**Background**

We build industrial robots and sell them through system integrators. Their customers load presses, casting machines and machine tools in halls where the floor is taken by conveyors. They need a ceiling-mounted six-axis robot arm that works from above, all round its mount.

**Goals**

- Carry 200 kg anywhere in its reach and in any hand attitude. The load's centre lies up to 300 mm in front of the tool flange and 200 mm off its axis.
- Reach 2,677 mm from the vertical turning axis to the wrist centre.
- Turn a full circle. Main axes at least 80°/s, wrist axes at least 100°/s.
- Return to a taught point within ±0.1 mm.
- Bring one 24-core signal cable and two 8 mm air lines to the elbow.
- Works cost at most €40,000, without the control cabinet.

**Constraints**

- 300 a year; three-shift duty.
- At most 2,000 kg hanging from the building, adapters included.
- While the arm works forward, nothing may swing more than 750 mm behind the turning axis.
- The building's beam takes six M24 screws: two rows 760 mm apart, three at 180 mm pitch in each.
- The foot keeps our pattern of eight M20 screws at (±320, ±270) and (±270, ±320) mm.
- Tool face: Ø180 outside; Ø63 recess, 8 mm deep; six M10 and two Ø10 pin holes on a 125 mm circle (ISO 9409-1); six M10 and two Ø9 pin holes on 92 mm.
- 400 V supply, 5 kW averaged over the work cycle.
- IP54, wrist IP67; 0 to 45 °C.
- ISO 10218-1. The load must stay up when power fails.
- We have machining, grinding, welding, painting and assembly shops. We buy castings, forgings, sheet work, plastics, gears, drives and electrical parts from regular suppliers.

The designer's answer:

**What the load asks of each axis**

The tool flange lies 250 mm from axis B, so the load's centre is at most √(550² + 200²) = 585 mm from it. That puts 200 · 9.81 · 0.585 = 1,150 N m on axes B and R. I size for 600 mm. Three shifts mean that holding moments must stay under the motors' rated torque, not their peak.

**Where the reach comes from**

Axis L sits 285 mm in front of axis S, the lower arm is 1,150 mm long, and the wrist centre lies 1,490 mm forward of the elbow and 250 mm below it. With the arm 50° forward, reach is 285 + 1,150 · sin 50° + √(1,490² + 250²) = 2,677 mm.

Putting axis L on axis S would need 285 mm more arm. The payload alone would then add 560 N m to axis L, 42% of the 1,330 N m that it has to spare.

**Holding up the arm**

| Option | Result at the limits | Choice |
|---|---|---|
| Drive alone | About 11,000 N m to hold, against 8,630 rated | no |
| Counterweight on a 600 mm extension | 3,700 / (9.81 · 0.6 · sin 50°) = 820 kg; total passes 2,000 kg | no |
| Spring balancer behind the shoulder | 17.7 kN · 0.209 m = 3,700 N m at full swing | yes |

Three nested springs push a rod against a pin 220 mm behind axis L. With the arm straight down they push with 24 kN, but almost through the axis, so the moment is near nil. It grows to either side, as the arm's weight does. The trunnions lie 600 mm behind axis L, and the balancer's tail swings on about 650 mm.

**Six drives from two motor types**

The cost aim decides this: one 35 N m servo for S, L and U, and one 11.5 N m servo for R, B and T. Cycloidal reducers serve the repeatability. Output is motor torque × ratio × 0.85; the reducer limits the peak.

| Axis | Ratio | Must hold, N m | Rated / peak, N m | °/s |
|---|---|---|---|---|
| S | 180 | none | 5,360 / 9,800 | 100 |
| L | 290 | 7,300, estimate | 8,630 / 11,000 | 82 |
| U | 240 | 6,100, estimate | 7,140 / 9,300 | 97 |
| R | 149 | 1,150 + hand, about 90 | 1,460 / 2,450 | 120 |
| B | 149 | 1,150 + hand, about 90 | 1,460 / 3,060 | 120 |
| T | 93 | 200 · 9.81 · 0.2 = 390 | 910 / 1,960 | 190 |

Axis S works against inertia. Stretched out, the payload gives 200 · 3.23² = 2,090 kg m² and the links about 1,440, so 9,800 N m reaches full speed in about 0.6 s. At 260:1 axis L would have 7,740 N m rated, only 6% above what it must hold; 290:1 gives 18%. Its motor then turns at 82 / 6 · 290 = 3,960 rpm, of 4,000 allowed.

Every motor has a brake. Axis L asks 7,300 / 290 = 25 N m of its 72 N m brake.

**Wrist motors at the elbow**

Three motors at the wrist would be simpler, but they weigh 32 kg. Carried 1.4 m farther out they add 440 N m to axis L, a third of its margin, and as much to axis U, which has 1,040 N m to spare. They therefore stand on the back of the elbow casing and drive three concentric tubes through spur gears. The R reducer is hollow, and the B and T drives pass through it to bevel gears.

The thinnest tube, 25 × 3 mm, turns at 1,680 rpm; its first bending speed is about 2,650 rpm. The aluminium forearm grows about 10⁻⁵ · 900 · 40 = 0.4 mm more than the steel shafts over 40 K, so the B shaft is located in the wrist and floats in a roller bearing at its rear.

**An iron lower arm and an aluminium forearm**

An iron forearm tube with the same walls would weigh 22 kg more and put about 350 N m on axis L. Forearm and elbow casing are therefore aluminium. The tube's weakest place is Ø157 outside and Ø132 inside, where load and wrist give about 3.9 kN m: 3.9·10⁶ / 190,000 = 21 MPa. Scaled to axis U's peak that is 21 · 9,300 / 6,100 = 32 MPa, about half the 60 MPa fatigue strength of sand-cast A356-T6.

The lower arm is a hollow iron box with 14 mm walls. It leans outward, so that the elbow casing has room beside it. Its shoulder joint has 21 M12 and 6 M16 screws. At 39 and 73 kN preload and 0.15 friction they hold about 22 kN m, against a peak of 11.

| Pieces | Material | Process, and what it asks |
|---|---|---|
| Base, head, lower arm, balancer case, wrist body, fork | ductile iron | sand cast with cores; risers or chills at heavy places, 3 mm stock on machined faces |
| Balancer covers, spring plate | ductile iron | sand cast on flat-backed patterns |
| Elbow casing, forearm, wrist covers | aluminium A356, T6 | sand cast; straight forearm core, so that the wall grows toward its riser |
| Spur gears, gear shafts | 16MnCr5 | turned, hobbed, case hardened; welded ends left soft |
| Long shafts | S355 | drawn tube with turned ends, welded, then ground |
| Trunnions, rod, rod pin | 42CrMo4 | turned and ground |
| Tool flange, bearing cartridges, idler pin | C45 | turned, drilled on the mill |
| Springs | spring steel | hot coiled, ends ground |
| Harness sheets, clamp bracket | S235, S355 | laser cut and bent |
| Ceiling plates | S235 | flame cut, drilled |

At 300 a year, sand casting needs no metal dies, and it gives the hollow arm in one piece where a weldment would need many plates and long seams.

**Hanging it from the beam**

The beam's holes and our foot pattern don't match, so two 40 mm plates lie between. The upper one is tapped for the six M24. The lower one takes the foot and hangs from four M20 screws, which stay in reach beside the beam. Even a 20 kN m tilting moment adds only 20,000 / (2 · 0.36) = 28 kN to an M24 screw's 3 kN share of the weight; class 8.8 is tightened to about 170 kN.

**A full turn with a hard stop**

A fixed block and lug would take their own width out of the circle. Instead, a lug on the head swings a dog 32° aside, and the dog meets a buffer 2° past each end of the full turn.

**Leads through the ceiling joint and past the elbow**

The arm's leads run down a Ø100 bore in axis S. From the head, those for the elbow and wrist go outside the arm in a Ø48 sleeve, held by four clamps, with slack at axes L and U. Inside the arm they would be protected, but slow to replace. The leads' grip comes out with the connector plate. The signal cable and both air lines end at the elbow casing.

**Building and servicing it**

The arm is built upright, then turned over. The S reducer joins head and base; the L drive and lower arm follow. The balancer is closed in a press and pinned with its rod out, before the shoulder buffer goes on. Shafts, wrist and forearm form one unit, which joins the elbow casing before that meets the arm. The harness comes last. Motors, reducers, bevel pairs, bearings and stop blocks are bought. Reamed holes at each axis set its zero.

**Check against the brief**

| Target | Verdict |
|---|---|
| 200 kg anywhere, any attitude | met by the estimate: axis L must hold 7,300 N m with the load's centre 600 mm from axis B, and has 35 · 290 · 0.85 = 8,630 N m rated, 18% more; axis U must hold 6,100 and has 7,140, 17% more. Weighed parts and measured springs must confirm the 7,300 and 6,100 |
| Reach 2,677 mm | met |
| Full circle | met, ±180° |
| 80 and 100°/s | met by motor speed; slowest are 82 and 120. Not shown under full load: axis L then asks 7,300 / (290 · 0.85) = 30 N m at 3,960 rpm, 12 kW from a 5.5 kW motor. The motors' torque curves must be checked there |
| ±0.1 mm | to be tested |
| Signal and air to the elbow | met |
| 2,000 kg | met by the estimate: 1,360 kg of robot + 410 kg of plates = 1,770 kg. With the load it is 1,970 kg, only 30 kg under, so the first robot must be weighed |
| 750 mm behind | met: about 650 at the balancer's tail, and 1,150 · sin 30° − 285 + 400 for the wrist motors = 690 mm when the lower arm leans fully back. Axis L's rear limit is 30° for this, at the cost of some work space close to the mount: at 50° the elbow would reach about 800, and the motors about 1,000 |
| Beam, foot and tool patterns | met as drawn: M24 at 760 and 180 mm, M20 at ±320 and ±270 mm, tool holes on 125 and 92 mm circles |
| 5 kW average | to be tested; lifting peaks are higher |
| IP54, wrist IP67, 0 to 45 °C | to be tested |
| ISO 10218-1 | to be assessed |
| Load held without power | brakes sized for it; to be tested |
| Three-shift duty | not shown: the lives of reducers, bearings, gears and springs must be worked out for the work cycle, then tested |
| €40,000 | not costed; two motor types and sand castings serve it |

Other trade-offs: axis L's 18% in hand rests on an estimate. The main motor leads are estimated to bear 22 A when bundled at 45 °C, against 21 A rated. That 5% stays open until a heat run; if it fails, they must grow from 6 to 10 mm². Turning R also moves B and T, which the controller must correct. The outside sleeve can snag: its sweep must be mapped, and integrators told to keep it clear.

design.py (build123d, millimetres) builds the pieces and their assembly, and ends with product, the parts list, where each made piece names the folder of its shop programs. Its other words: bodies: what moves as one, the first standing still; joins: how the copies of a body hold; joints: a tree, each at 0 in the pose drawn; stops: copies that meet at the end of a range; loops: pins that close a linkage; couples: gears, screws, belts and cables; followers: pushed along until they touch; springs: their two ends; cables: drawn only; order: each copy with the way it comes from, and how far; show: about six seconds of the product at work; stands: false if it is held, hung or bolted down; mounted: what a wall, door or bench holds; pushed: stays until it is moved on; yearly: how many are made in a year; spec: the ratings, loads, sizes and flows of such a product; drives: what moves each axis; tools: tool points with their payload. Part 1 of 5:

FILE: design.py
"""Ceiling-mounted six-axis robot, 200 kg payload, 2677 mm reach. Axes 1 to 6 are S, L, U, R, B and T.

Each link is drawn in its own frame at the zero pose: forward is -x, the lower arm's side is -y, and z is up.
"""
import functools
import math
from dataclasses import dataclass, replace

from build123d import *


ADD, CUT = Mode.ADD, Mode.SUBTRACT
PITCH = {3: 0.5, 4: 0.7, 5: 0.8, 6: 1, 8: 1.25, 10: 1.5, 12: 1.75, 16: 2, 20: 2.5, 24: 3}
CLEARANCE = {3: 3.4, 4: 4.5, 5: 5.5, 6: 6.6, 8: 9, 10: 11, 12: 13.5, 16: 17.5, 20: 22}
STOCK = 3  # on every machined face of a casting
PILOT_PLAY, LARGE_PLAY, SLIP = 0.04, 0.12, 0.02  # off the diameter of a small spigot, a large one, and a motor's shaft
PRESS, TIGHT = 0.02, 0.09  # on the diameter of a pressed shaft that is ground, and of a turned tube or bush
CORNER = 11  # of a milled pad
GAUGE = 6  # the reamed holes on both sides of each axis, which a pin or a bridge gauge lines up at its zero


# ---------------------------------------------------------------- features that pieces and programs share
def sign(way):
    return 1 if way[0] == "+" else -1


def opposite(way):
    return "-+"[sign(way) < 0] + way[1]


def point(axis, level, u=0, v=0):
    """The point at a level along an axis; u and v are the two other coordinates, in the order x, y, z."""
    return {"X": (level, u, v), "Y": (u, level, v), "Z": (u, v, level)}[axis[-1]]


def on(way, level, u=0, v=0, spin=0):
    """The place whose z points along way, with its x along u."""
    return Plane(point(way, level, u, v), x_dir=point(way, 0, 1, 0), z_dir=point(way, sign(way))).location * Rot(0, 0, spin)


def polar(r, angle, at=(0, 0)):
    return (at[0] + r * math.cos(math.radians(angle)), at[1] + r * math.sin(math.radians(angle)))


def ring(pcd, angles, first=0):
    """Spots on a pitch circle: at the given angles, or so many evenly spaced."""
    angles = [first + 360 * k / angles for k in range(angles)] if isinstance(angles, int) else angles
    return tuple(polar(pcd / 2, a) for a in angles)


def radial(at, angle, *spots):
    """Spots given outward and across, on the radius at an angle from a centre."""
    return tuple(polar(across, angle + 90, polar(out, angle, at)) for out, across in spots)


def fan(middles, offsets):
    return [m + o for m in middles for o in offsets]


def mirrored(half):
    """An outline that is symmetric about its first axis, from its upper half."""
    return [*half, *((u, -v, *r) for u, v, *r in half[::-1] if v)]


def corners(u, v):
    return ((u, v), (-u, v), (-u, -v), (u, -v))


@dataclass(frozen=True)
class Holes:
    """Like holes, entered from the side that way points to. kind: drill, tap, ream, or bottom (reamed down to its floor); depth: of the full size."""
    way: str
    level: float
    spots: tuple
    d: float
    depth: float
    kind: str = "drill"
    through: bool = False
    at: tuple = (0, 0)

    @property
    def centres(self):
        return [(self.at[0] + u, self.at[1] + v) for u, v in self.spots]

    @property
    def places(self):
        return [on(self.way, self.level, u, v) for u, v in self.centres]

    @property
    def drill_d(self):
        return {"drill": self.d, "tap": round(self.d - PITCH.get(self.d, 0) + 0.01, 1)}.get(self.kind, self.d - (0.5 if self.d > 13 else 0.2))

    @property
    def drill_depth(self):
        return self.depth + (0 if self.through else {"ream": 1.5, "tap": 2.5 * PITCH.get(self.d, 0)}.get(self.kind, 0))

    def passage(self, length):
        """The drilled way from a grease plug's thread on into its room."""
        return replace(self, kind="drill", d=self.drill_d, depth=length, through=True)

    def cutters(self):
        section = [(0, 1), (self.d, 1), (self.d, -self.depth - self.through)]
        if self.drill_depth > self.depth:
            section += [(self.drill_d, -self.depth), (self.drill_d, -self.drill_depth)]
        tool = turned_solid([*section, (0, section[-1][1])])
        return [place * tool for place in self.places]


@dataclass(frozen=True)
class Seat:
    """A round face, recess or bore, milled down to floor from the side that way points to; lead: the chamfer at its mouth; fit: H7 without a chamfer."""
    way: str
    floor: float
    d: float
    depth: float = STOCK + 1
    at: tuple = (0, 0)
    inner: float = 0
    lead: float = 0
    fit: bool = False

    @property
    def from_behind(self):
        """A through bore as it is seen from its other end."""
        return Seat(opposite(self.way), self.floor + sign(self.way) * (self.depth + STOCK + 0.5), self.d, self.depth + STOCK + 3, self.at, fit=True)

    def cutters(self):
        mouth = [(self.d, self.depth - self.lead), (self.d + 2 * self.lead + 1, self.depth + 0.5)] if self.lead else [(self.d, self.depth)]
        return [on(self.way, self.floor, *self.at) * turned_solid([(self.inner, 0), (self.d, 0), *mouth, (self.inner, mouth[-1][1])])]


@dataclass(frozen=True)
class Pad:
    """An oblong face or keyseat, milled down to floor; its length lies at an angle to u."""
    way: str
    floor: float
    length: float
    width: float
    at: tuple = (0, 0)
    angle: float = 0
    depth: float = STOCK + 1
    r: float = CORNER

    def cutters(self):
        with BuildSketch(sketch_plane(self.way, self.floor), mode=Mode.PRIVATE) as outline:
            with Locations(self.at):
                if 2 * self.r >= self.width:
                    SlotOverall(self.length, self.width, rotation=self.angle)
                else:
                    RectangleRounded(self.length, self.width, self.r, rotation=self.angle)
        return [Solid.extrude(outline.sketch.face(), Vector(point(self.way, sign(self.way) * self.depth)))]


@dataclass(frozen=True)
class Joint:
    """Cap screws through a flange, whose heads bear at head, into a face at seat."""
    way: str
    head: float
    seat: float
    spots: tuple
    size: int
    length: int
    at: tuple = (0, 0)
    through: float = 0  # the thickness of the tapped piece, if the thread runs through it

    @property
    def grip(self):
        return abs(self.head - self.seat)

    @property
    def clear(self):
        return Holes(self.way, self.head, self.spots, CLEARANCE[self.size], self.grip, through=True, at=self.at)

    @property
    def clear_from_seat(self):
        return replace(self.clear, way=opposite(self.way), level=self.seat)

    @property
    def tapped(self):
        depth = self.through or math.ceil(self.length - self.grip + 1.5 * PITCH[self.size])
        return Holes(self.way, self.seat, self.spots, self.size, depth, "tap", bool(self.through), self.at)

    @property
    def centred(self):
        return replace(self, at=(0, 0))

    def sunk(self, mouth):
        return Holes(self.way, mouth, self.spots, 1.5 * self.size + 2, abs(mouth - self.head), at=self.at)


@dataclass(frozen=True)
class Gear:
    """Involute teeth, 20 degrees, from z = start to end."""
    module: float
    teeth: int
    start: float
    end: float
    backlash: float = 0.12

    @property
    def tip(self):
        return self.module * (self.teeth + 2)

    @property
    def core(self):
        return self.module * (self.teeth - 3)


@dataclass(frozen=True)
class Blank:
    """A flat sheet with its holes (x, y, d) and its bends (x, angle), all square to x; the part before the first bend stays flat."""
    outline: tuple
    holes: tuple = ()
    bends: tuple = ()
    tapped: tuple = ()
    drilled: tuple = ()
    clinched: tuple = ()
    windows: tuple = ()
    t: float = 3
    r: float = 3

    @property
    def k(self):
        return 0.38 if self.r <= self.t else 0.43

    def allowance(self, angle):
        return math.radians(abs(angle)) * (self.r + self.k * self.t)

    def centre(self, angle):
        return self.t + self.r if angle > 0 else -self.r

    def flanges(self):
        """(from x, to x, place) of each flat stretch."""
        start, place, out = -1000, Location(), []
        for x, angle in self.bends:
            half, centre = self.allowance(angle) / 2, self.centre(angle)
            out.append((start, x - half, place))
            start, place = x + half, place * Pos(x - half, 0, centre) * Rot(0, -angle, 0) * Pos(-x - half, 0, -centre)
        return [*out, (start, 1000, place)]

    def place(self, x, y, z=0):
        return next(place for start, end, place in self.flanges() if start <= x <= end) * Pos(x, y, z)


def sketch_plane(axis, level=0):
    return {"X": Plane.YZ.offset(level), "Y": Plane.XZ.offset(-level), "Z": Plane.XY.offset(level)}[axis[-1]]


def outline_face(points, r=0):
    """A face from corners (u, v) or (u, v, radius)."""
    wire = Wire.make_polygon([p[:2] for p in points])
    face = Face(wire)
    for u, v, *own in points:
        if radius := own[0] if own else r:
            face = face.fillet_2d(radius, [min(face.vertices(), key=lambda q: math.hypot(q.X - u, q.Y - v))])
    return face if face.normal_at().Z > 0 else -face


def turned_solid(section):
    """A solid about z from corners (diameter, z) or (diameter, z, radius)."""
    return Solid.revolve(Plane.XZ * outline_face([(d / 2, z, *r) for d, z, *r in section]), 360, Axis.Z)


def broken(section, size=0.5, teeth=None):
    """A turned section with its outer edges chamfered, except on the tips of teeth."""
    points = [(d / 2, z) for d, z in section]
    turn = sum(a[0] * b[1] - a[1] * b[0] for a, b in zip(points, points[1:] + points[:1]))
    out = []
    for a, b, c in zip(points[-1:] + points, points, points[1:] + points[:1]):
        back, ahead = Vector(*a) - Vector(*b), Vector(*c) - Vector(*b)
        if b[0] and not (teeth and 2 * b[0] == teeth.tip) and ahead.cross(back).Z * turn > 0 and abs(back.dot(ahead)) < 1e-6 and min(back.length, ahead.length) > 1.9 * size:
            out += [(2 * q.X, q.Y) for q in (Vector(*b) + back.normalized() * size, Vector(*b) + ahead.normalized() * size)]
        else:
            out.append((2 * b[0], b[1]))
    return out


def revolved(axis, section, at=(0, 0), mode=ADD):
    """Feature: a section (diameter, level) revolved about an axis."""
    add(on("+" + axis, 0, *at) * turned_solid(section), mode=mode)


def boss(axis, d, start, end, at=(0, 0), edge=0, mode=ADD):
    """Feature: a cylinder, with an edge radius at its end."""
    revolved(axis, [(0, start), (d, start), (d, end, edge), (0, end)], at, mode)


def slab(axis, outline, start, end, r=0, edge=0, draft=0, mode=ADD):
    """Feature: an outline extruded from start to end, with corner radii, draft and an edge radius at its end."""
    face, way = sketch_plane(axis, start) * outline_face(outline, r), Vector(point(axis, end - start))
    solid = extrude(face, way.length, dir=way.normalized(), taper=draft, mode=Mode.PRIVATE).solid()
    if edge:
        solid = solid.fillet(edge, max(solid.faces(), key=lambda f: f.center().dot(way)).edges())
    add(solid, mode=mode)


def oblong(u0, u1, v0, v1):
    return [(u0, v0), (u1, v0), (u1, v1), (u0, v1)]


def square(side, at):
    return oblong(at[0] - side / 2, at[0] + side / 2, at[1] - side / 2, at[1] + side / 2)


def sector(axis, inner, outer, first, last, start, end, at=(0, 0), mode=ADD):
    """Feature: the part of a ring between two angles."""
    middle = (first + last) / 2
    rim = [Edge.make_three_point_arc(*(polar(d / 2, a, at) for a in (first, middle, last))) for d in (inner, outer)]
    sides = [Edge.make_line(polar(inner / 2, a, at), polar(outer / 2, a, at)) for a in (first, last)]
    add(Solid.extrude(sketch_plane(axis, start) * Face(Wire([rim[0], sides[1], rim[1], sides[0]])), Vector(point(axis, end - start))), mode=mode)


def blend(r):
    """Feature: a fillet in the hollow corners where the last feature meets what was there before."""
    body = solid()

    def hollow(edge):
        spot, sides = edge @ 0.5, [face for face in body.faces() if edge in face.edges()]
        return len(sides) == 2 and (step := sides[0].normal_at(spot) - sides[1].normal_at(spot)).length > 0.2 and body.is_inside(spot + step * 0.2)

    fillet(edges(Select.NEW).filter_by(hollow), r)


def machine(*features):
    """Feature: seats, pads and holes are cut."""
    for feature in features:
        add(feature.cutters(), mode=CUT)


def toothed_rim(gear):
    """Feature: a rim with hobbed teeth and their root fillets; a tooth points along x."""
    m, pressure = gear.module, math.radians(20)
    pitch_r, nose = m * gear.teeth / 2, 0.3 * m
    drop, base_r, half_gap = 1.25 * m - nose, pitch_r * math.cos(pressure), math.pi * m / 4 + gear.backlash / 2
    flank = []
    for lean in map(math.radians, (0, 30, 55, 70)):
        across, out = drop * math.tan(lean) + nose * math.sin(lean), pitch_r - drop - nose * math.cos(lean)
        roll = (half_gap - drop * math.tan(pressure) - nose / math.cos(pressure) - drop * math.tan(lean)) / pitch_r
        flank.append((math.hypot(across, out), roll + math.atan2(across, out)))
    for r in (pitch_r - 0.3 * m, pitch_r + 0.3 * m, pitch_r + 0.7 * m, pitch_r + m):
        at_r = math.acos(base_r / r)
        flank.append((r, half_gap / pitch_r + math.tan(at_r) - at_r - math.tan(pressure) + pressure))
    flanks = [[Vector(*polar(r, (k + 0.5) * 360 / gear.teeth + way * math.degrees(a))) for r, a in flank[::way]] for k in range(gear.teeth) for way in (-1, 1)]
    teeth = Wire([edge for a, b in zip(flanks, flanks[1:] + flanks[:1]) for edge in (Edge.make_spline(a), Edge.make_line(a[-1], b[0]))])
    add(Solid.extrude(Pos(0, 0, gear.start) * Face(teeth, [Wire.make_circle(gear.core / 2 - 0.5)]), (0, 0, gear.end - gear.start)))


def folded(blank):
    """Feature: a blank, flange by flange and bend by bend."""
    with BuildSketch(mode=Mode.PRIVATE) as flat:
        add(outline_face(blank.outline))
        for x, y, d in blank.holes + blank.tapped + blank.drilled + blank.clinched:
            with Locations((x, y)):
                Circle(d / 2, mode=CUT)
        for window in blank.windows:
            add(outline_face(window), mode=CUT)
    face, parts = flat.sketch.face(), []
    for (start, end, place), (_, angle) in zip(blank.flanges(), [*blank.bends, (0, 0)]):
        stretch = face.intersect(outline_face(oblong(start, end, -1000, 1000))).faces()[0]
        parts.append(place * Solid.extrude(stretch, (0, 0, blank.t)))
        if angle:
            across = [q.Y for q in stretch.vertices() if abs(q.X - end) < 1e-4]
            edge = Plane.YZ.offset(end) * outline_face(oblong(min(across), max(across), 0, blank.t))
            parts.append(place * Solid.revolve(edge, abs(angle), Axis((end, 0, blank.centre(angle)), (0, -angle, 0))))
    add(parts)


# ---------------------------------------------------------------- axes
MOUNT_HEIGHT = 2644.8
L_AT = (-285, -650)  # axis L in the head, x and z
ARM_LENGTH, ELBOW_DROP, FOREARM_LENGTH, FLANGE_REACH = 1150, 250, 1490, 250
U_AT = (0, -ARM_LENGTH)  # axis U in the lower arm, x and z
R_AT = (0, -ELBOW_DROP)  # axis R in the casing, y and z
POSE = {"S": -38.5, "L": 30, "U": -10, "R": -3, "B": 69, "T": 0}
RANGE = {"S": (-180, 180), "L": (-50, 30), "U": (-77.8, 197), "R": (-360, 360), "B": (-125, 125), "T": (-360, 360)}
SPEED = {"S": 100, "L": 82, "U": 97, "R": 120, "B": 120, "T": 190}
REDUCTION = {"S": 45, "L": 290, "U": 240, "R": 56, "B": 56, "T": 53}
TORQUE_LIMIT = {"S": 9800, "L": 11000, "U": 9300, "R": 2450, "B": 3060, "T": 1960}  # N m that each reducer bears at start and stop
EFFICIENCY = 0.85


# ---------------------------------------------------------------- motors, bearings and keys
@dataclass(frozen=True)
class Motor:
    side: float
    flange: float
    pcd: float
    pilot: float
    shaft: float
    shaft_length: float
    key: tuple  # width, and its top from the axis
    stator: float  # where stator, brake and encoder end, behind the flange's face
    brake: float
    encoder: float
    screw: int  # in the flange, and in the shaft's end
    rated: float
    peak: float
    plug_end: float  # the mouth of the angled power plug

    @property
    def spots(self):
        return ring(self.pcd, 4, 45)

    @property
    def end_thread(self):
        return Holes("+Z", self.shaft_length, ((0, 0),), self.screw, 2 * self.screw + 4, "tap")

    @property
    def power_plug(self):
        return (0, self.side / 2 + 0.17 * self.side, -self.plug_end)

    @property
    def encoder_plug(self):
        return (0, 0.3 * self.side + 22, -(self.brake + self.encoder) / 2)


@dataclass(frozen=True)
class Pinion:
    """A keyed gear that bottoms on the end of its motor's shaft, and that a central screw holds there; mouth: where its bore begins."""
    motor: Motor
    teeth: Gear
    hub: float
    mouth: float
    screw: Joint

    @property
    def faces(self):
        """Of the teeth: the one toward the motor, and the far one."""
        return (self.teeth.start, self.teeth.end)[::sign(self.screw.way)]

    @property
    def section(self):
        (near, far), bore, floor = self.faces, self.motor.shaft, self.screw.seat
        return broken([(bore, self.mouth), (self.hub, self.mouth), (self.hub, near), (self.teeth.tip, near), (self.teeth.tip, far), (0, far), (0, floor), (bore, floor)], teeth=self.teeth)

    @property
    def relief(self):
        """The groove at the bore's floor, where the keyway and the grinding wheel run out."""
        return Seat(opposite(self.screw.way), self.screw.seat, self.motor.shaft + 9, 5)

    @property
    def holes(self):
        return [holes for holes in (self.screw.clear, self.screw.sunk(self.faces[1])) if holes.depth]


MAIN_MOTOR = Motor(180, 18, 200, 114.3, 35, 79, (10, 20.5), 205, 290, 325, 12, 35, 88, 278)
WRIST_MOTOR = Motor(130, 12, 145, 110, 24, 58, (8, 15), 115, 165, 200, 8, 11.5, 29, 105)
MOTOR_SPIGOT = 5
KEYWAY_PLAY = 0.3  # over a key's top
BEARINGS = {"6008": (40, 68, 15), "6013": (65, 100, 18), "6811": (55, 72, 9), "6906": (30, 47, 9), "3202": (15, 35, 15.9), "30203": (17, 40, 13.25),
            "NU 1009": (45, 75, 16), "NKIA 5903": (17, 30, 18), "NA 4910": (50, 72, 23), "NA 6910": (50, 72, 40)}  # bore, outside, width
HOUSING = {name: round(outside - (0.03 if outside > 80 else 0.02 if outside > 50 else 0.01), 2) for name, (_, outside, _) in BEARINGS.items()}  # M7, and N7 in aluminium
END_PLAY = 0.1  # of a bearing under its retainer
CORD, GROOVE_DEPTH, GROOVE_WIDTH = 2, 1.6, 2.8  # O-rings on the reducers' pilots

# ---------------------------------------------------------------- ceiling plates and base
PLATE_LENGTH, PLATE_WIDTH, PLATE_THICKNESS, PLATE_CORNER = 830, 790, 40, 20
PLATE_JOINT = Joint("+Z", 2 * PLATE_THICKNESS, PLATE_THICKNESS, corners(380, 362), 20, 70, through=PLATE_THICKNESS)
# The building's beam lies between the plate screws, which stay in reach beside it, and holds the ceiling plate by six M24
BEAM_HOLES = Holes("+Z", 2 * PLATE_THICKNESS, tuple((x, y) for x in (-380, 380) for y in (-180, 0, 180)), 24, PLATE_THICKNESS, "tap", True)
FOOT, WASHER = 40, 3
FOOT_SPOTS = corners(320, 270) + corners(270, 320)
FOOT_JOINT = Joint("-Z", -FOOT - WASHER, 0, FOOT_SPOTS, 20, 80, through=PLATE_THICKNESS)
DOWEL_SPOTS, DOWEL_LENGTH = corners(290, 290), 50
DOWELS = Holes("+Z", 0, DOWEL_SPOTS[::2], 20, DOWEL_LENGTH / 2 + 2, "bottom")  # blind, so that no pin can drop out
SPARE_DOWELS = Holes("+Z", 0, DOWEL_SPOTS[1::2], 16, FOOT, "ream", True)
JIG_HOLES = Holes("-Z", 0, corners(35, 368), 16, PLATE_THICKNESS, "tap", True)  # for a fall-prevention jig
SUBPLATE_HOLES = [FOOT_JOINT.tapped, PLATE_JOINT.tapped, JIG_HOLES, replace(DOWELS, way="-Z", depth=PLATE_THICKNESS, kind="ream", through=True),
                  replace(BEAM_HOLES, level=PLATE_THICKNESS, d=25, kind="drill")]
FOOT_OUTLINE = mirrored([(-345, 222, 60), (-393, 325, 25), (-393, 367.5, 20), (-265, 367.5, 40), (-100, 290), (100, 290),
                         (265, 367.5, 40), (393, 367.5, 20), (393, 325, 25), (335, 200, 60)])
FOOT_RING, FOOT_RELIEF = 670, 6
FOOT_POCKET = [(292, 362), (387, 362), (387, 328), (358, 272), (292, 322)]
FOOT_KIDNEY = [(171, 301, 4), (218, 321, 12), (282, 270, 120), (315, 208, 20), (312, 146, 4), (260, 246, 280)]
SLOT_WIDTH, SLOT_DEPTH = 170, 8  # across the mounting face
SLOT_SEAL, SLOT_SEAL_Y = (20, 12), 300  # width and free height of the foam that closes each end of the slot; the plate squeezes it by a third
GROOVE_FLOOR = -FOOT + 12
LASHING_HOLES = Holes("-Z", GROOVE_FLOOR - 5, ring(580, fan((90, 270), (-20, 20))), 12, 14, "tap")
JACK_HOLES = Holes("+Z", -FOOT_RELIEF, corners(365, 334) + corners(316, 339) + corners(341, 304), 17.5, FOOT - FOOT_RELIEF, through=True)
DRUM_D, DRUM_BORE, DRUM_END = 494, 458, -160
BASE_FLOOR, BASE_RIBS = (-118, -143), (68, 112, 158, 202, 248, 292)
BOX_FRONT, BOX_BACK, BOX_HALF, BOX_WALL, BOX_TOP, BOX_FLOOR, BOX_END = 406, 492, 120, 12, -8, -302, -324
DUCT_SILL = (190, 255, -103)  # where the duct crosses the reducer's flange: from x to x, and its top
BOX_EAR_HOLES = Holes("+X", BOX_BACK, tuple((y, z) for y in (-127.5, 127.5) for z in (-24, -112)), 6, 14, "tap", True)
TUBE_D, TUBE_BORE, TUBE_SEAT, TUBE_COLLAR, TUBE_END = 110, 100, 112, 119, -368
CABLE_TUBE = broken([(TUBE_BORE, TUBE_END), (TUBE_D, TUBE_END), (TUBE_D, BASE_FLOOR[1]), (TUBE_SEAT + TIGHT, BASE_FLOOR[1]), (TUBE_SEAT + TIGHT, BASE_FLOOR[0]),
                     (TUBE_COLLAR, BASE_FLOOR[0]), (TUBE_COLLAR, BASE_FLOOR[0] + 8), (TUBE_BORE, BASE_FLOOR[0] + 8)], 1)
GASKET, PANEL = 2, 6
PANEL_FACE = BOX_BACK + GASKET + PANEL
PANEL_JOINT = Joint("+X", PANEL_FACE, BOX_BACK, tuple((y, z) for y in (-107, 107) for z in (-24, -122, -220, -312)), 6, 16)
PANEL_OUTLINE = tuple((*p, 5) for p in oblong(-BOX_HALF, BOX_HALF, BOX_END, BOX_TOP - 2))
BOX_MOUTH = oblong(-94, 94, BOX_FLOOR, -24)
# The harness is gripped by a block clamp to DIN 3015-1, size 7, on a bracket that comes out with the connector plate
BLOCK_CLAMP, BLOCK_CLAMP_BORE, BLOCK_CLAMP_X, CLINCH_HOLE = (30, 121, 93), 76, 330, 8.7
CLAMP_BRACKET_TOP, CLAMP_BRACKET_SHEET = -29, 3
CLAMP_BRACKET_JOINT = Joint("+X", PANEL_FACE, BOX_BACK + GASKET, tuple((y, z) for y in (-46, 46) for z in (-46, -59)), 6, 16)
BLOCK_CLAMP_JOINT = Joint("-Z", -85, CLAMP_BRACKET_TOP - CLAMP_BRACKET_SHEET, ((0, -47), (0, 47)), 6, 60, (BLOCK_CLAMP_X, 0))
BLOCK_CLAMP_AXIS = BLOCK_CLAMP_JOINT.seat - BLOCK_CLAMP[2] / 2
MAIN_SOCKET, USER_SOCKET, AIR_PORTS, BOARD_AT, BATTERY_AT = (56, -118), (-14, -118), ((20, -220), (69, -220)), (44, -270), (-72, -215)
MAIN_SOCKET_WINDOW, MODULE_PITCH, USER_SOCKET_D, AIR_PORT_D = (44, 96), 14.6, 24, 16
MAIN_SOCKET_JOINT = Joint("+X", PANEL_FACE + 5, PANEL_FACE, corners(28, 48), 4, 10, MAIN_SOCKET, PANEL)
SPARE_PORT, FIELDBUS_PORT, FIELDBUS_D, BLANK_COVER_SIDE = (-17, -192), (-27, -239), 28, 44
BLANK_COVER_JOINT = Joint("+X", PANEL_FACE + 3, PANEL_FACE, corners(16, 16), 4, 8, FIELDBUS_PORT, PANEL)
EARTH_JOINT = Joint("+X", 427, 426, ((0, 0),), 6, 10, (56, -280))  # on a boss that is left bare of paint
BOARD_SIZE, BOARD_THICKNESS, BOARD_SPOTS, BOARD_HOLE, STANDOFF = (84, 48), 1.6, corners(37, 19), 3.2, 8
BOARD_LEVEL = BOX_BACK + GASKET - STANDOFF
BOARD_JOINT = Joint("-X", BOARD_LEVEL - BOARD_THICKNESS, BOARD_LEVEL, BOARD_SPOTS, 3, 6, BOARD_AT)
BOARD_INPUTS, BOARD_OUTPUTS = ((-12, 15), (12, 15)), tuple((-27.5 + 11 * k, -12) for k in range(6))
BATTERY_JOINT = Joint("-X", BOX_BACK + GASKET - 5, BOX_BACK + GASKET, ((0, -38), (0, 38)), 4, 10, BATTERY_AT, PANEL)

# ---------------------------------------------------------------- axis S
S_PILOT, S_FLANGE, S_BODY, S_OUTPUT, S_INPUT = 410, 470, 424, 390, 149
S_CASE_END, S_FACE, S_INPUT_FACE = -272, -304, -307
S_CASE_JOINT = Joint("-Z", -192, DRUM_END, ring(446, 16, 11.25), 12, 55)
S_OUTPUT_JOINT = Joint("+Z", -204, S_FACE, ring(336, fan((0, 180), (-60, -36, -12, 12, 36, 60))), 16, 130)
CENTRE_TEETH, S_PINION_TEETH = Gear(3, 88, -338, -314), Gear(3, 22, -339, -312)
S_MOTOR_AT = (0, CENTRE_TEETH.module * (CENTRE_TEETH.teeth + S_PINION_TEETH.teeth) / 2)
CENTRE_JOINT = Joint("-Z", CENTRE_TEETH.start, S_INPUT_FACE, ring(131, 6), 8, 45)
CENTRE_GEAR = broken([(114, CENTRE_TEETH.start), (CENTRE_TEETH.tip, CENTRE_TEETH.start), (CENTRE_TEETH.tip, CENTRE_TEETH.end), (168, CENTRE_TEETH.end),
                      (168, S_FACE - 1), (S_INPUT, S_FACE - 1), (S_INPUT, S_INPUT_FACE), (114, S_INPUT_FACE)], teeth=CENTRE_TEETH)
S_MOTOR_JOINT = Joint("-Z", -445 - MAIN_MOTOR.flange, -445, MAIN_MOTOR.spots, 12, 35, S_MOTOR_AT, 25)
S_SHAFT_END = S_MOTOR_JOINT.seat + MAIN_MOTOR.shaft_length
S_PINION = Pinion(MAIN_MOTOR, S_PINION_TEETH, 54, S_SHAFT_END - 55, Joint("+Z", S_SHAFT_END + 37, S_SHAFT_END, ((0, 0),), MAIN_MOTOR.screw, 60))
TUBE_SEAL = (TUBE_D, 130, 12)
GEAR_ROOM_FLOOR = -352

S_VENT = Holes("+Y", DRUM_D / 2, ((0, BASE_FLOOR[1]),), 10, 14, "tap")  # lets the air out above the reducer as it is filled
S_ZERO = Holes("-Z", -294, ((318, 0),), GAUGE, 12, "bottom")
# The stop of axis S: the head's lug swings a dog under the connector box aside, and the dog meets a buffer 2 degrees past each end of the full turn
S_DOG_AT, S_DOG_LENGTH, S_DOG_WIDTH, S_DOG_THICKNESS, S_DOG_SWING = (468, 0), 121, 34, 25, 32
S_DOG_SEAT = BOX_END - 2 - S_DOG_THICKNESS
S_DOG_BOSS = Seat("-Z", S_DOG_SEAT + S_DOG_THICKNESS + 0.3, 44, at=S_DOG_AT)
S_DOG_PIN, S_DOG_PIN_LENGTH = Holes("-Z", S_DOG_BOSS.floor, (S_DOG_AT,), 16, 16.7, "bottom"), 50
S_DOG = Blank(tuple((*p, 15) for p in oblong(-S_DOG_LENGTH, 18, -S_DOG_WIDTH / 2, S_DOG_WIDTH / 2)), t=S_DOG_THICKNESS)
S_DOG_HOLE = Holes("+Z", S_DOG_THICKNESS, ((0, 0),), S_DOG_PIN.d + 0.5, S_DOG_THICKNESS, through=True)
S_BUFFER_SPAN, S_BUFFER_THICKNESS = (32, 82), 10  # along the dog, from its pin
S_STOP_COVER = Blank(tuple((*p, 8) for p in oblong(BOX_FRONT, BOX_BACK, -BOX_HALF, BOX_HALF)), t=15)
S_STOP_JOINT = Joint("-Z", S_DOG_SEAT - S_STOP_COVER.t, S_DOG_SEAT, corners(24, 102), 10, 30, ((BOX_FRONT + BOX_BACK) / 2, 0))
S_STOP_COVER_HOLES = [S_STOP_JOINT.clear, replace(S_DOG_PIN, way="+Z", level=S_DOG_SEAT, depth=8.5)]  # blind, so that the pin can't drop out


def beside_dog(side, *spots):
    """Spots given along the dog and out from its flank, where it lies at one end of its swing."""
    return radial(S_DOG_AT, 180 - side * S_DOG_SWING, *((along, -side * (S_DOG_WIDTH / 2 + out)) for along, out in spots))


BASE_HOLES = [replace(FOOT_JOINT, head=-FOOT).clear_from_seat, DOWELS, SPARE_DOWELS, JACK_HOLES, LASHING_HOLES, S_CASE_JOINT.tapped, PANEL_JOINT.tapped, BOX_EAR_HOLES, EARTH_JOINT.tapped,
              S_VENT, S_VENT.passage(48), S_ZERO, S_DOG_PIN, S_STOP_JOINT.tapped, Holes("-X", -353, ((-25, -12), (25, -12), (0, -28)), 6, 12, "tap")]
BASE_SEATS = [Pad("+Z", 0, 810, 760), Seat("+Z", BASE_FLOOR[0], 130), Seat("+Z", BASE_FLOOR[1] - 1, TUBE_SEAT, BASE_FLOOR[0] - BASE_FLOOR[1] + 1, lead=1),
              Seat("-Z", DRUM_END, DRUM_D + 2), Seat("-Z", DRUM_END + 12, S_PILOT, 12, lead=1), Pad("-Z", S_DOG_SEAT, 100, 260, S_STOP_JOINT.at), S_DOG_BOSS,
              *(Seat("-Z", -FOOT, 42, at=spot) for spot in FOOT_SPOTS)]

# ---------------------------------------------------------------- turning head and axis L
DISC_D, DISC_TOP, DISC_UNDER, HUB_D, HUB_UNDER = 670, -300, -322, 420, -370
RING_D, RING_FACE, STOP_FLANGE_D, WALL = 410, -70, 500, (16, 44)
L_PILOT, L_FLANGE, L_BODY, L_OUTPUT, L_FACE = 300, 370, 312, 290, -84
INPUT_HUB = 55  # of the L and U reducers' input gears
L_CASE_JOINT = Joint("-Y", -45, -5, ring(342, 18, 10), 12, 60, L_AT)
L_MOTOR_JOINT = Joint("+Y", WALL[1] + MAIN_MOTOR.flange, WALL[1], MAIN_MOTOR.spots, 12, 35, L_AT)
STOP_HOLES = Holes("-Y", WALL[0], ring(456, range(180, 315, 15)), 16, WALL[1] - WALL[0], "tap", True, L_AT)
TRUNNION_AT, BALANCER_Y, LUG_INNER, LUG_OUTER, LUG_D, LUG_BORE = (315, -635), -158, 174, 210, 150, 84
CHEEK_OUTER, CHEEK_INNER, PAD_FACE = BALANCER_Y - LUG_OUTER + 2, BALANCER_Y - LUG_INNER, -410
TRUNNION_CAP, TRUNNION_PCD = 12, 108
TRUNNION_JOINTS = [Joint(way, BALANCER_Y + sign(way) * (LUG_OUTER + TRUNNION_CAP), BALANCER_Y + sign(way) * LUG_OUTER, ring(TRUNNION_PCD, 6), 8, 25, TRUNNION_AT)
                   for way in ("-Y", "+Y")]
EQUIPMENT_HOLES = Holes("-Y", PAD_FACE, tuple((x, z) for x in (137.5, 212.5) for z in (-560, -645)), 12, 24, "tap")
BRACKET_AT, HEAVY_SHEET, HEAVY_BEND = (115, -495), 6, 9
BRACKET_JOINT = Joint("-Y", PAD_FACE - HEAVY_SHEET, PAD_FACE, corners(20, 20), 8, 16, BRACKET_AT)
BUFFER_SEAT, BUFFER_THICKNESS, BUFFER_Y, BUFFER_Z = -495, 32, (-60, 10), (-718, -598)
BUFFER_JOINT = Joint("-X", BUFFER_SEAT - 16, BUFFER_SEAT, ((0, -45), (0, 45)), 12, 30, (sum(BUFFER_Y) / 2, sum(BUFFER_Z) / 2))
# The arm's dog meets the buffer and the rear stop 3 degrees past the ends of its range
REAR_STOP_ANGLE, REAR_STOP_HEIGHT, REAR_STOP_HALF, STOP_PLAY = 328, 72, 45, 0.1
REAR_STOP = radial(L_AT, REAR_STOP_ANGLE, *oblong(214, 250, -REAR_STOP_HALF, REAR_STOP_HALF))
REAR_LUG = radial(L_AT, REAR_STOP_ANGLE, (190, REAR_STOP_HALF - 2), (252, REAR_STOP_HALF - 2), (236, REAR_STOP_HALF + 50), (176, REAR_STOP_HALF + 50))
REAR_LUG_FACE = Pad("-Y", WALL[0] + 1, 62, 24, radial(L_AT, REAR_STOP_ANGLE, (238, REAR_STOP_HALF + STOP_PLAY - 12))[0], REAR_STOP_ANGLE, 68)
REAR_STOP_JOINT = Joint("-Y", WALL[0] - 52, WALL[0], radial(L_AT, REAR_STOP_ANGLE, (232, -24), (232, 24)), 12, 70, through=WALL[1] - WALL[0])
NECK = [(-120, DISC_UNDER + 2), (-275, DISC_UNDER + 2), (-234, -366, 30), (-252, -420, 40), (-400, -452, 60), (-452, -525), L_AT, (-105, -570), (-120, -440, 60)]
NECK_RIB = [(-200, DISC_UNDER + 2), (-250, DISC_UNDER + 2), (-226, -368, 40), (-246, -424, 40), (-340, -502), (-320, -512), (-224, -438, 50), (-200, -368, 60)]
FEED_PAD, FEED_PAD_FACE = [(-205, DISC_UNDER + 2), (-140, DISC_UNDER + 2), (-140, -587), (-205, -514)], 78  # behind the neck: the ring of axis L is fed through it from the hub's riser
EAR_FACE = RING_FACE + 7
HEAD_EAR = [(-440, -522), (-487, -474, 8), (-546, -582, 8), (-530, -594), (BUFFER_SEAT, -594), (BUFFER_SEAT, -724), (-440, -724)]
EQUIPMENT_PADS, BRACKET_PAD = [oblong(116, 232, -577, -543), oblong(116, 232, -668, -620)], 58
DISC_PADS, DISC_PAD_FACE = ring(592, (215, 262)), DISC_UNDER - 12
INNER_WALL = [(-200, DISC_UNDER + 2), (255, DISC_UNDER + 2), (205, -360, 30), (228, -440, 80), (368, -582), (275, -698), (190, -625, 80), (20, -625, 80), (-70, -740), (-200, -740)]
OUTER_CHEEK = [(0, -448), (205, -448, 20), (362, -577), (270, -695), (225, -672, 20), (72, -672, 15), (0, -595, 15)]
CRADLE_SIDE = [(-150, DISC_UNDER + 2), (-256, DISC_UNDER + 2), (-268, -372, 50), (CHEEK_OUTER, -448, 20), (CHEEK_OUTER, -474), (CHEEK_INNER, -474), (-290, -426, 60), (-218, -346, 40), (-150, -344)]
CRADLE_WAIST = [(-10, -300), (150, -300), (122, -385, 50), (212, -452), (212, -480), (-10, -480)]
CRADLE_BACK = [(20, DISC_UNDER + 2), (-170, DISC_UNDER + 2), (-200, -385, 50), (-345, -452), (-345, -540), (-325, -540), (-285, -455, 90), (-158, -405, 150), (-25, -450, 90), (10, -520), (20, -520)]
DISC_HOLES = Holes("+Z", DISC_TOP, ring(620, (52, 75, 105, 128, 232, 248, 335, 350)), 10, DISC_TOP - DISC_UNDER, "tap", True)
ACCESS_HOLES = Holes("+Z", DISC_TOP, ring(446, (45, 235)), 24, DISC_TOP - DISC_UNDER + 12, through=True)  # a driver reaches the case screws through them
CHEEK_SPOTS = ((50, -575), (88, -610))
CHEEK_HOLES = [Holes("-Y", CHEEK_OUTER, CHEEK_SPOTS, 10, CHEEK_INNER - CHEEK_OUTER, "tap", True), Holes("+Y", WALL[1], CHEEK_SPOTS, 10, WALL[1] - WALL[0], "tap", True)]
LEAD_WINDOW = (130, -410)
ZERO_PIN, ZERO_LUG = Holes("+Z", DISC_UNDER + 8, ((-376, 0),), 12, 24, "bottom"), 34
STOP_LUG = mirrored([(-250, 75), (-322, 62, 20), (-338, 20, 4), (-396, 20, 19)])[::-1]
LUG_PAD = -368
LUG_HOLES = Holes("+Z", DISC_TOP, ((-309, -18), (-309, 18)), 12, DISC_TOP - LUG_PAD, through=True)  # drilled through from above, since the neck is in the way
LIFTING_HOLE = Holes("-Y", -280, ((130, -362),), 16, 24, "tap")
RIB_HOLES = Holes("-Y", CHEEK_OUTER - 18, ((12, -553), (13, -589), (50, -627), (80, -656)), 8, 14, "tap")
L_ZERO = Holes("+Y", WALL[1], ((0, -272),), GAUGE, WALL[1] - WALL[0], "ream", True, L_AT)
HEAD_GREASE = Holes("-Z", HUB_UNDER, ((-108, 66), (108, 66)), 10, GEAR_ROOM_FLOOR - HUB_UNDER, "tap", True)
HEAD_SEATS = [Seat("+Z", DISC_TOP + 2, HUB_D + 4), Seat("+Z", S_FACE, S_OUTPUT, DISC_TOP + 2 - S_FACE, lead=1), Seat("+Z", GEAR_ROOM_FLOOR - TUBE_SEAL[2], TUBE_SEAL[1], TUBE_SEAL[2], lead=1),
              Pad("-Z", S_MOTOR_JOINT.seat, 194, 194, S_MOTOR_AT), Seat("-Z", S_MOTOR_JOINT.seat + 7, MAIN_MOTOR.pilot, 7, S_MOTOR_AT, lead=1),
              Seat("-Y", L_CASE_JOINT.seat, L_FLANGE + 2, at=L_AT), Seat("-Y", 14, L_PILOT, 14 - L_CASE_JOINT.seat, L_AT, lead=1),
              Seat("+Y", WALL[1], 240, at=L_AT), Seat("+Y", WALL[1] - 7, MAIN_MOTOR.pilot, 7, L_AT, lead=1),
              *(seat for joint in TRUNNION_JOINTS for seat in (Seat(joint.way, joint.seat, LUG_D + 2, at=TRUNNION_AT),
                                                               Seat(joint.way, joint.seat - sign(joint.way) * (LUG_OUTER - LUG_INNER + 1), LUG_BORE, LUG_OUTER - LUG_INNER + 1, TRUNNION_AT, lead=1))),
              Pad("-Y", PAD_FACE, 170, 230, (155, -565)), REAR_LUG_FACE]
HEAD_HOLES = [S_OUTPUT_JOINT.tapped, DISC_HOLES, ACCESS_HOLES, ZERO_PIN, HEAD_GREASE, S_MOTOR_JOINT.tapped, L_CASE_JOINT.tapped, L_MOTOR_JOINT.tapped, STOP_HOLES,
              *(joint.tapped for joint in TRUNNION_JOINTS), EQUIPMENT_HOLES, BRACKET_JOINT.tapped, BUFFER_JOINT.tapped, REAR_STOP_JOINT.tapped, *CHEEK_HOLES,
              LUG_HOLES, LIFTING_HOLE, RIB_HOLES, L_ZERO, replace(S_ZERO, level=DISC_UNDER, depth=DISC_TOP - DISC_UNDER, kind="ream", through=True)]

# ---------------------------------------------------------------- lower arm
SHOULDER_D, SHOULDER_FACE, SHOULDER_FLOOR, SHOULDER_BOSS = 400, -80, -123, -305
ELBOW_D, ELBOW_INNER, U_FACE, ELBOW_OUTER, ELBOW_FLOOR = 320, -258, -310, -362, -346
ARM_WALL, DOG_FACE, DOG_SIDES = 14, -8, (-82, 55)
# z; front and back x; inner and outer y; bevels at the front and the back, across x; the bevels' depth in y
ARM_ROWS = [(0, -199, 85, -86, -300, 44, 14, 68), (-245, -205, 85, -86, -300, 50, 14, 68), (-815, -130, 130, -195, -395, 48, 56, 55),
            (-890, -130, 130, -257, -395, 48, 56, 55), (-1010, -130, 130, -257, -395, 55, 56, 55), (-1090, -138, 138, -257, -360, 30, 30, 20)]
ARM_WINDOWS = [((-32, -508), 76, 140), ((0, -915), 54, 60)]
ARM_BOSSES, PLATE_BOSS_D = [(50, -290, -342, (82, -474)), (56, -330, -392, (-88, -950))], 28  # diameter, root, face and place; the bosses under the harness plates
SHOULDER_CLUSTERS, ELBOW_CLUSTERS = (60, 180, 300), (90, 210, 330)
L_OUTER_JOINT = Joint("-Y", SHOULDER_FLOOR, L_FACE, ring(256, fan(SHOULDER_CLUSTERS, range(-27, 28, 9))), 12, 60)
L_INNER_JOINT = Joint("-Y", SHOULDER_FLOOR, L_FACE, ring(204, fan(SHOULDER_CLUSTERS, (-8, 8))), 16, 65)
U_OUTPUT_JOINT = Joint("-Y", ELBOW_FLOOR, U_FACE, ring(228, fan(ELBOW_CLUSTERS, (-20, -10, 0, 10, 20))) + ring(188, fan(ELBOW_CLUSTERS, (-18, -6, 6, 18)))
                       + ring(148, fan(ELBOW_CLUSTERS, (-8, 8))), 12, 60, U_AT)
PIN_AT, PIN_TIP, PIN_D, PIN_NECK, EAR_D, EAR_OUTER, EAR_GAP = (220, 0), 48, 50, 55, 144, -240, 72
PIN_JOINT = Joint("-Y", EAR_OUTER - 12, EAR_OUTER, ring(104, 16), 8, 25, PIN_AT)
SHOULDER_GREASE = Holes("-Y", SHOULDER_FLOOR - 2, ring(150, (120, 275)), 10, 26, "tap", True)
ELBOW_GREASE = Holes("-Y", ELBOW_OUTER - 8, ((0, 0), (0, -32)), 10, 28, "tap", True, U_AT)
U_PILOT, U_FLANGE, U_BODY, U_OUTPUT, U_FLOOR = 270, 325, 272, 250, -169
# The casing's block meets the elbow stop from either side, 3 degrees past the ends of its range. The stop stands in a close socket, which takes the blow off its screws
ELBOW_STOP_ANGLE, ELBOW_STOP_WIDTH, ELBOW_STOP_SEAT, ELBOW_STOP_HEIGHT, U_STOP_PCD = 108.5, 42, -281, 64, 374
ELBOW_STOP = radial(U_AT, ELBOW_STOP_ANGLE, *oblong(168, 228, -ELBOW_STOP_WIDTH / 2, ELBOW_STOP_WIDTH / 2))
ELBOW_STOP_SOCKET = Pad("+Y", ELBOW_STOP_SEAT, 82, ELBOW_STOP_WIDTH + 2 * STOP_PLAY, polar(198, ELBOW_STOP_ANGLE, U_AT), ELBOW_STOP_ANGLE, 36)
ELBOW_STOP_JOINT = Joint("+Y", ELBOW_STOP_SEAT + 41, ELBOW_STOP_SEAT, radial(U_AT, ELBOW_STOP_ANGLE, (U_STOP_PCD / 2, 0), (214, 0)), 12, 60, through=20)
U_ZERO = Holes("+Y", ARM_ROWS[4][3], ring(U_STOP_PCD, (82.5,)), GAUGE, 9, "bottom", at=U_AT)

# Harness plates on the arm, bracket on the head and guide on the casing
CLAMP_SPAN, CLAMP_WIDTH, CLAMP_STRIP, HARNESS_D = 76, 34, 2, 50
CLAMP_SPACER = 6  # each clamp's spacer holds the harness clear of the sheet's cut edges
CLAMP_AXIS = CLAMP_SPACER + HARNESS_D / 2
BRACKET_CLAMP, UPPER_CLAMP, LOWER_CLAMP, GUIDE_CLAMP = (346, -49, -39), (116, 0, 0), (202, 0, 0), (467, -12, 39)  # x and y in the flat, and the harness's slant


def clamp_holes(x, y, slant, d=CLINCH_HOLE):
    return tuple((*polar(CLAMP_SPAN / 2, 90 * k - slant, (x, y)), d) for k in (1, -1))


UPPER_PLATE = Blank(((0, -55, 4), (194, -55, 8), (194, 92, 8), (0, 92, 4)), ((14, -38, 9), (14, 76, 9)), ((33, 90), (86, -90)), clinched=clamp_holes(*UPPER_CLAMP))
UPPER_PLATE_AT = Plane((0, -330, -392), x_dir=(0, 0, 1), z_dir=(0, -1, 0)).location
LOWER_PLATE = Blank(((0, -96, 4), (280, -96, 8), (280, 54, 8), (0, 54, 4)), ((16, -80, 9), (16, 38, 9), (258, -60, 9), (258, 38, 9)), ((48, 17), (174, -17)),
                    clinched=clamp_holes(*LOWER_CLAMP))
LOWER_PLATE_AT = Plane((0, -370, -594), x_dir=(0, 0, -1), z_dir=(0, -1, 0)).location
PLATE_FEET = [(frame * blank.place(x, y)).position for frame, blank in ((UPPER_PLATE_AT, UPPER_PLATE), (LOWER_PLATE_AT, LOWER_PLATE)) for x, y, _ in blank.holes]
PLATE_JOINTS = [Joint("-Y", p.Y - 3, p.Y, ((p.X, p.Z),), 8, 12) for p in PLATE_FEET]
HEAD_BRACKET = Blank(((0, -40, 4), (88, -40, 4), (88, -28, 2), (202, -28, 2), (202, -42, 3), (238, -42, 3), (238, -108, 4), (362, -108, 6), (388, -74, 6), (382, -40, 6), (345, -8, 6),
                      (302, -8, 4), (302, 52, 4), (202, 52, 4), (202, 28, 2), (88, 28, 2), (88, 46, 4), (0, 46, 4)),
                     (*((40 + u, v, 9) for u, v in BRACKET_JOINT.spots), *((*at, 6.5) for at in ((262, -30), (262, 30), (268, -72), (292, -90), (360, -56)))), ((108, 20), (181, -20)),
                     tapped=clamp_holes(*BRACKET_CLAMP, 6), t=HEAVY_SHEET, r=HEAVY_BEND)
HEAD_BRACKET_AT = Plane((BRACKET_AT[0] + 40, PAD_FACE, BRACKET_AT[1]), x_dir=(-1, 0, 0), z_dir=(0, -1, 0)).location
CASING_SIDE = -140
GUIDE = Blank(((0, -40, 4), (418, -40), (455, -68, 8), (493, -34, 8), (517, 10, 8), (473, 52, 8), (418, 40), (0, 40, 4)),
              ((18, -22, 9), (18, 22, 9), *((x, 0, 6.5) for x in (115, 140, 165, 285, 315)), (423, -20, 6.5), (465, 29, 6.5)),
              ((43, 90), (200, 18), (394, 72)), tapped=clamp_holes(*GUIDE_CLAMP, 6), t=HEAVY_SHEET, r=HEAVY_BEND)
GUIDE_AT = Plane((-260, CASING_SIDE - 2, -165), x_dir=(-1, 0, 0), z_dir=(0, -1, 0)).location
GUIDE_JOINT = Joint("-Y", CASING_SIDE - 2 - GUIDE.t, CASING_SIDE - 2, tuple(((p := (GUIDE_AT * Pos(x, y)).position).X, p.Z) for x, y, _ in GUIDE.holes[:2]), 8, 20)

ELBOW_PADS = [Pad("-Y", ELBOW_FLOOR, 68, 104, polar(94, a, U_AT), a, 52, 22) for a in ELBOW_CLUSTERS]
PIN_TIP_BORE = Seat("-Y", -92, PIN_TIP, 31, PIN_AT, fit=True)  # roughed from the inner side, and bored in line with the pin's neck
ARM_SEATS = [Seat("+Y", SHOULDER_FACE, 344), Seat("+Y", L_FACE, L_OUTPUT, SHOULDER_FACE - L_FACE, lead=1),
             Seat("+Y", U_FACE, U_OUTPUT, 12, U_AT, fit=True), Pad("+Y", DOG_FACE, 152, 140, (sum(DOG_SIDES) / 2, -286)), ELBOW_STOP_SOCKET,
             Seat("+Y", PIN_TIP_BORE.floor - PIN_TIP_BORE.depth, PIN_TIP - 0.5, 44, PIN_AT),
             *(Pad("-Y", SHOULDER_FLOOR, 56, 146, polar(114, a), a, r=22) for a in SHOULDER_CLUSTERS), *ELBOW_PADS,
             Seat("-Y", EAR_OUTER, 132, 45, PIN_AT), Seat("-Y", BALANCER_Y - EAR_GAP / 2 + 1, PIN_NECK, BALANCER_Y - EAR_GAP / 2 + 1 - EAR_OUTER, PIN_AT, lead=1),
             *(Seat("-Y", joint.seat, 32, at=joint.spots[0]) for joint in PLATE_JOINTS)]
ARM_HOLES = [L_OUTER_JOINT.clear_from_seat, L_INNER_JOINT.clear_from_seat, U_OUTPUT_JOINT.clear_from_seat, PIN_JOINT.tapped, SHOULDER_GREASE, ELBOW_GREASE, ELBOW_STOP_JOINT.tapped,
             *(joint.tapped for joint in PLATE_JOINTS), U_ZERO, replace(L_ZERO, level=DOG_FACE, depth=12, kind="bottom", through=False, at=(0, 0))]

# ---------------------------------------------------------------- balancer, about its trunnions
CASE_D, CASE_BORE, CASE_PILOT, CASE_FRONT, CASE_BACK, CASE_BOSS = 312, 282, 286, -283, 186, 169
ROD_D, ROD_THREAD, EYE_D, EYE_WIDTH, EYE_NECK = 55, 20, 104, 66, 72
COVER_FACE, CAP_FACE, CAP_END, BUSH_D, BUSH_END = -303, 240, 270, 65, -233
FRONT_JOINT = Joint("-X", COVER_FACE, CASE_FRONT, ring(297, 16, 11.25), 6, 30)
CAP_JOINT = Joint("+X", CAP_FACE, CASE_BACK, ring(299, 16, 11.25), 8, 70)
LID_JOINT = Joint("+X", CAP_END + 6, CAP_END, ring(108, 6, 30), 8, 16)
# Each trunnion carries its bearing, sealed outward, and a thrust washer; the bearing slides into the case
TRUNNION_BEARING, THRUST_WASHER, THRUST_PLAY = CASE_BOSS - BEARINGS["NA 4910"][2], (60, 82, 2), 0.3
CASE_SEATS = [seat for way in ("-Y", "+Y") for seat in (Seat(way, sign(way) * CASE_BOSS, 100), Seat(way, sign(way) * (TRUNNION_BEARING - 0.5), BEARINGS["NA 4910"][1] + SLIP, 23.5, lead=1))]
CAP_SEATS = {"outer": 222, "middle": 232, "inner": 240}
# The lifting lugs are kept within the lathe's swing, and tapped for eye bolts
LUG_SIDE = 148
LIFTING_RIB = [(LUG_SIDE, -30), (LUG_SIDE, -94, 12), (96, -120), (80, -30)]
LIFTING_EYES = [Holes(way, sign(way) * LUG_SIDE, ((0, -78),), 10, 15, "tap") for way in ("-Y", "+Y")]
FRONT_COVER = [(BUSH_D, COVER_FACE), (CASE_D, COVER_FACE), (CASE_D, CASE_FRONT), (CASE_PILOT - LARGE_PLAY, CASE_FRONT), (CASE_PILOT - LARGE_PLAY, CASE_FRONT + 5),
               (CASE_PILOT - 2, CASE_FRONT + 6), (277, CASE_FRONT + 6), (275, CASE_FRONT - 4), (96, CASE_FRONT - 4), (88, BUSH_END), (BUSH_D, BUSH_END)]

END_CAP = [(80, CAP_END), (136, CAP_END), (278, CAP_FACE), (CASE_D + 2, CAP_FACE), (CASE_D + 6, CAP_FACE - 2), (CASE_D + 6, CASE_BACK + 3), (CASE_D, CASE_BACK), (CASE_PILOT - LARGE_PLAY, CASE_BACK),
           (CASE_PILOT - LARGE_PLAY, CASE_BACK - 5), (CASE_PILOT - 2, CASE_BACK - 6), (276, CASE_BACK - 6), (274, CAP_SEATS["outer"]), (216, CAP_SEATS["outer"]), (214, CAP_SEATS["middle"]),
           (164, CAP_SEATS["middle"]), (162, CAP_SEATS["inner"]), (122, CAP_SEATS["inner"]), (110, CAP_END - 20), (82, CAP_END - 20)]
LID = Blank(tuple((*p, 64) for p in ring(148, 6)), tuple((u, v, 9) for u, v in LID_JOINT.spots), t=6)
BUSH_BORE = ROD_D + 0.18  # half of the play closes as it is pressed in
BUSH = broken([(BUSH_BORE, COVER_FACE - 3), (74, COVER_FACE - 3), (74, COVER_FACE), (BUSH_D + TIGHT, COVER_FACE), (BUSH_D + TIGHT, BUSH_END), (BUSH_BORE, BUSH_END)])
# Rod, spring plate and nut are measured from the middle of the eye
ROD_SHOULDER, ROD_NECK, PLATE_FRONT, PLATE_BACK, ROD_END = 278, 24, 226, 306, 334
PLATE_SEATS = {"outer": 242, "middle": 248, "inner": 254}
ROD = broken([(0, EYE_NECK - 28), (ROD_THREAD, EYE_NECK - 28), (ROD_THREAD, EYE_NECK), (ROD_D, EYE_NECK), (ROD_D, ROD_SHOULDER), (ROD_NECK - PILOT_PLAY, ROD_SHOULDER),
              (ROD_NECK - PILOT_PLAY, PLATE_BACK - 2), (ROD_NECK - 2, PLATE_BACK - 1), (ROD_THREAD, PLATE_BACK - 1), (ROD_THREAD, ROD_END), (0, ROD_END)], 1.5)
ROD_RELIEFS, RELIEF_D, RELIEF_WIDTH = (EYE_NECK - 5, PLATE_BACK - 1), 16.4, 5
SPRING_PLATE = [(ROD_NECK, ROD_SHOULDER), (98, ROD_SHOULDER), (102, PLATE_FRONT), (270, PLATE_FRONT), (270, PLATE_SEATS["outer"]), (219, PLATE_SEATS["outer"]), (218, PLATE_SEATS["middle"]),
                (167, PLATE_SEATS["middle"]), (166, PLATE_SEATS["inner"]), (123, PLATE_SEATS["inner"]), (119, PLATE_BACK), (ROD_NECK, PLATE_BACK)]
EYE_BEARING, EYE_SEAL, EYE_SPACER = BEARINGS["NA 6910"][2] / 2, (PIN_NECK, 72, 8), (PIN_D, PIN_NECK, 15.8)  # the bearing's faces from the eye's middle; a seal runs on the pin's neck, the other on the spacer
EYE_SEATS = [Seat("-Y", -EYE_WIDTH / 2, EYE_D + 2), Seat("-Y", EYE_WIDTH / 2 + STOCK + 0.5, HOUSING["NA 6910"], EYE_WIDTH + STOCK + 0.5, lead=1),
             Seat("+Y", EYE_WIDTH / 2, EYE_D + 2), Seat("+X", EYE_NECK, 64)]
EYE_THREAD = Holes("+X", EYE_NECK, ((0, 0),), ROD_THREAD, 40, "tap", True)  # the rod goes in with thread lock
EYE_GREASE = Holes("-Z", -EYE_D / 2, ((0, 0),), 10, 17, "tap", True)
TRUNNION_END = LUG_OUTER + TRUNNION_CAP + 7
TRUNNION_COLLAR, TRUNNION_SHOULDER = THRUST_WASHER[0] - 0.2, CASE_BOSS + THRUST_WASHER[2] + THRUST_PLAY
TRUNNION = broken([(0, TRUNNION_BEARING + 1), (PIN_D + PRESS, TRUNNION_BEARING + 1), (PIN_D + PRESS, CASE_BOSS), (TRUNNION_COLLAR, CASE_BOSS), (TRUNNION_COLLAR, TRUNNION_SHOULDER),
                   (LUG_BORE - PILOT_PLAY, TRUNNION_SHOULDER), (LUG_BORE - PILOT_PLAY, LUG_OUTER), (132, LUG_OUTER), (132, LUG_OUTER + TRUNNION_CAP), (76, LUG_OUTER + TRUNNION_CAP),
                   (76, TRUNNION_END), (0, TRUNNION_END)], 1)
# The pin slides through the bearing; its neck and the spacer keep the inner ring under the needles
PIN_END, PIN_STEP = 2 - PIN_TIP_BORE.floor, -BALANCER_Y - EAR_GAP / 2 + 1
ROD_PIN = broken([(0, PIN_END), (PIN_TIP - PILOT_PLAY, PIN_END), (PIN_TIP - PILOT_PLAY, PIN_STEP), (PIN_D - SLIP, PIN_STEP + 2), (PIN_D - SLIP, EYE_BEARING - BALANCER_Y),
                  (PIN_NECK - PILOT_PLAY, EYE_BEARING - BALANCER_Y), (PIN_NECK - PILOT_PLAY, -EAR_OUTER), (128, -EAR_OUTER), (128, -PIN_JOINT.head), (0, -PIN_JOINT.head)], 1)
# Wire, outside, active coils, free length and hand; the ends are ground flat. They push with 24 kN at L = 0 and 18 kN at full swing, where they take 3700 N m off the drive
SPRINGS = {"outer": (24, 270, 9.5, 845, "right"), "middle": (20, 210, 12, 825, "left"), "inner": (16, 158, 15.5, 610, "right")}

# ---------------------------------------------------------------- elbow casing and the wrist's drives
U_RIM_D, U_RIM, CASING_FRONT, MOTOR_FACE, GEARBOX_D, HOOD_FAR = 410, (-180, -213), -310, -170, 264, 110
U_CASE_JOINT = Joint("-Y", -238, -215, ring(298, 18, 10), 12, 45)
U_MOTOR_JOINT = Joint("+Y", CASING_SIDE - 2 + MAIN_MOTOR.flange, CASING_SIDE - 2, MAIN_MOTOR.spots, 12, 45, through=CASING_SIDE - 2 - U_FLOOR)
# The input gears of the L and U reducers bottom on their motors' shafts, under a central screw
INPUT_JOINTS = {axis: Joint("+Z", joint.seat - face - 2, MAIN_MOTOR.shaft_length, ((0, 0),), MAIN_MOTOR.screw, length)
                for axis, joint, face, length in (("L", L_MOTOR_JOINT, L_FACE, 70), ("U", U_MOTOR_JOINT, U_FACE, 110))}
U_BLOCK_FACE = U_RIM[1] - 28
U_BLOCK_HOLES = Holes("-Y", U_BLOCK_FACE, ring(U_STOP_PCD, (234, 249)), 12, 20, "tap")
U_STOP_HOLES = Holes("+Y", U_RIM[0], ring(U_STOP_PCD, range(-75, 136, 15)), 12, U_RIM[0] - U_RIM[1], "tap", True)
U_STOP_ACCESS = replace(U_STOP_HOLES, spots=ring(U_STOP_PCD, (-22.5,)), d=20, kind="drill")  # the elbow stop's inner screw comes out through it
HOOD = [(CASING_FRONT, -150), (CASING_FRONT, -98, 20), (-168, 104, 30), (-112, 104, 6), (-112, -104, 10), (-178, -112), (-178, -150)]
HOOD_ROOM = [(-282, -86, 6), (-158, 84, 20), (-100, 84), (-100, -86)]
HOOD_WALL, HOOD_RIB = 16, [(-176, CASING_SIDE - 2), (-176, -34), (-116, -34), (-104, -74, 50), (50, CASING_SIDE - 2)]  # the wall on the ring, and the rib that runs the floor out on it
CASING_WEB = [(-205, 30), (-238, -60, 20), (-232, -292, 10), (-185, -292, 20), (20, -200), (0, 0)]
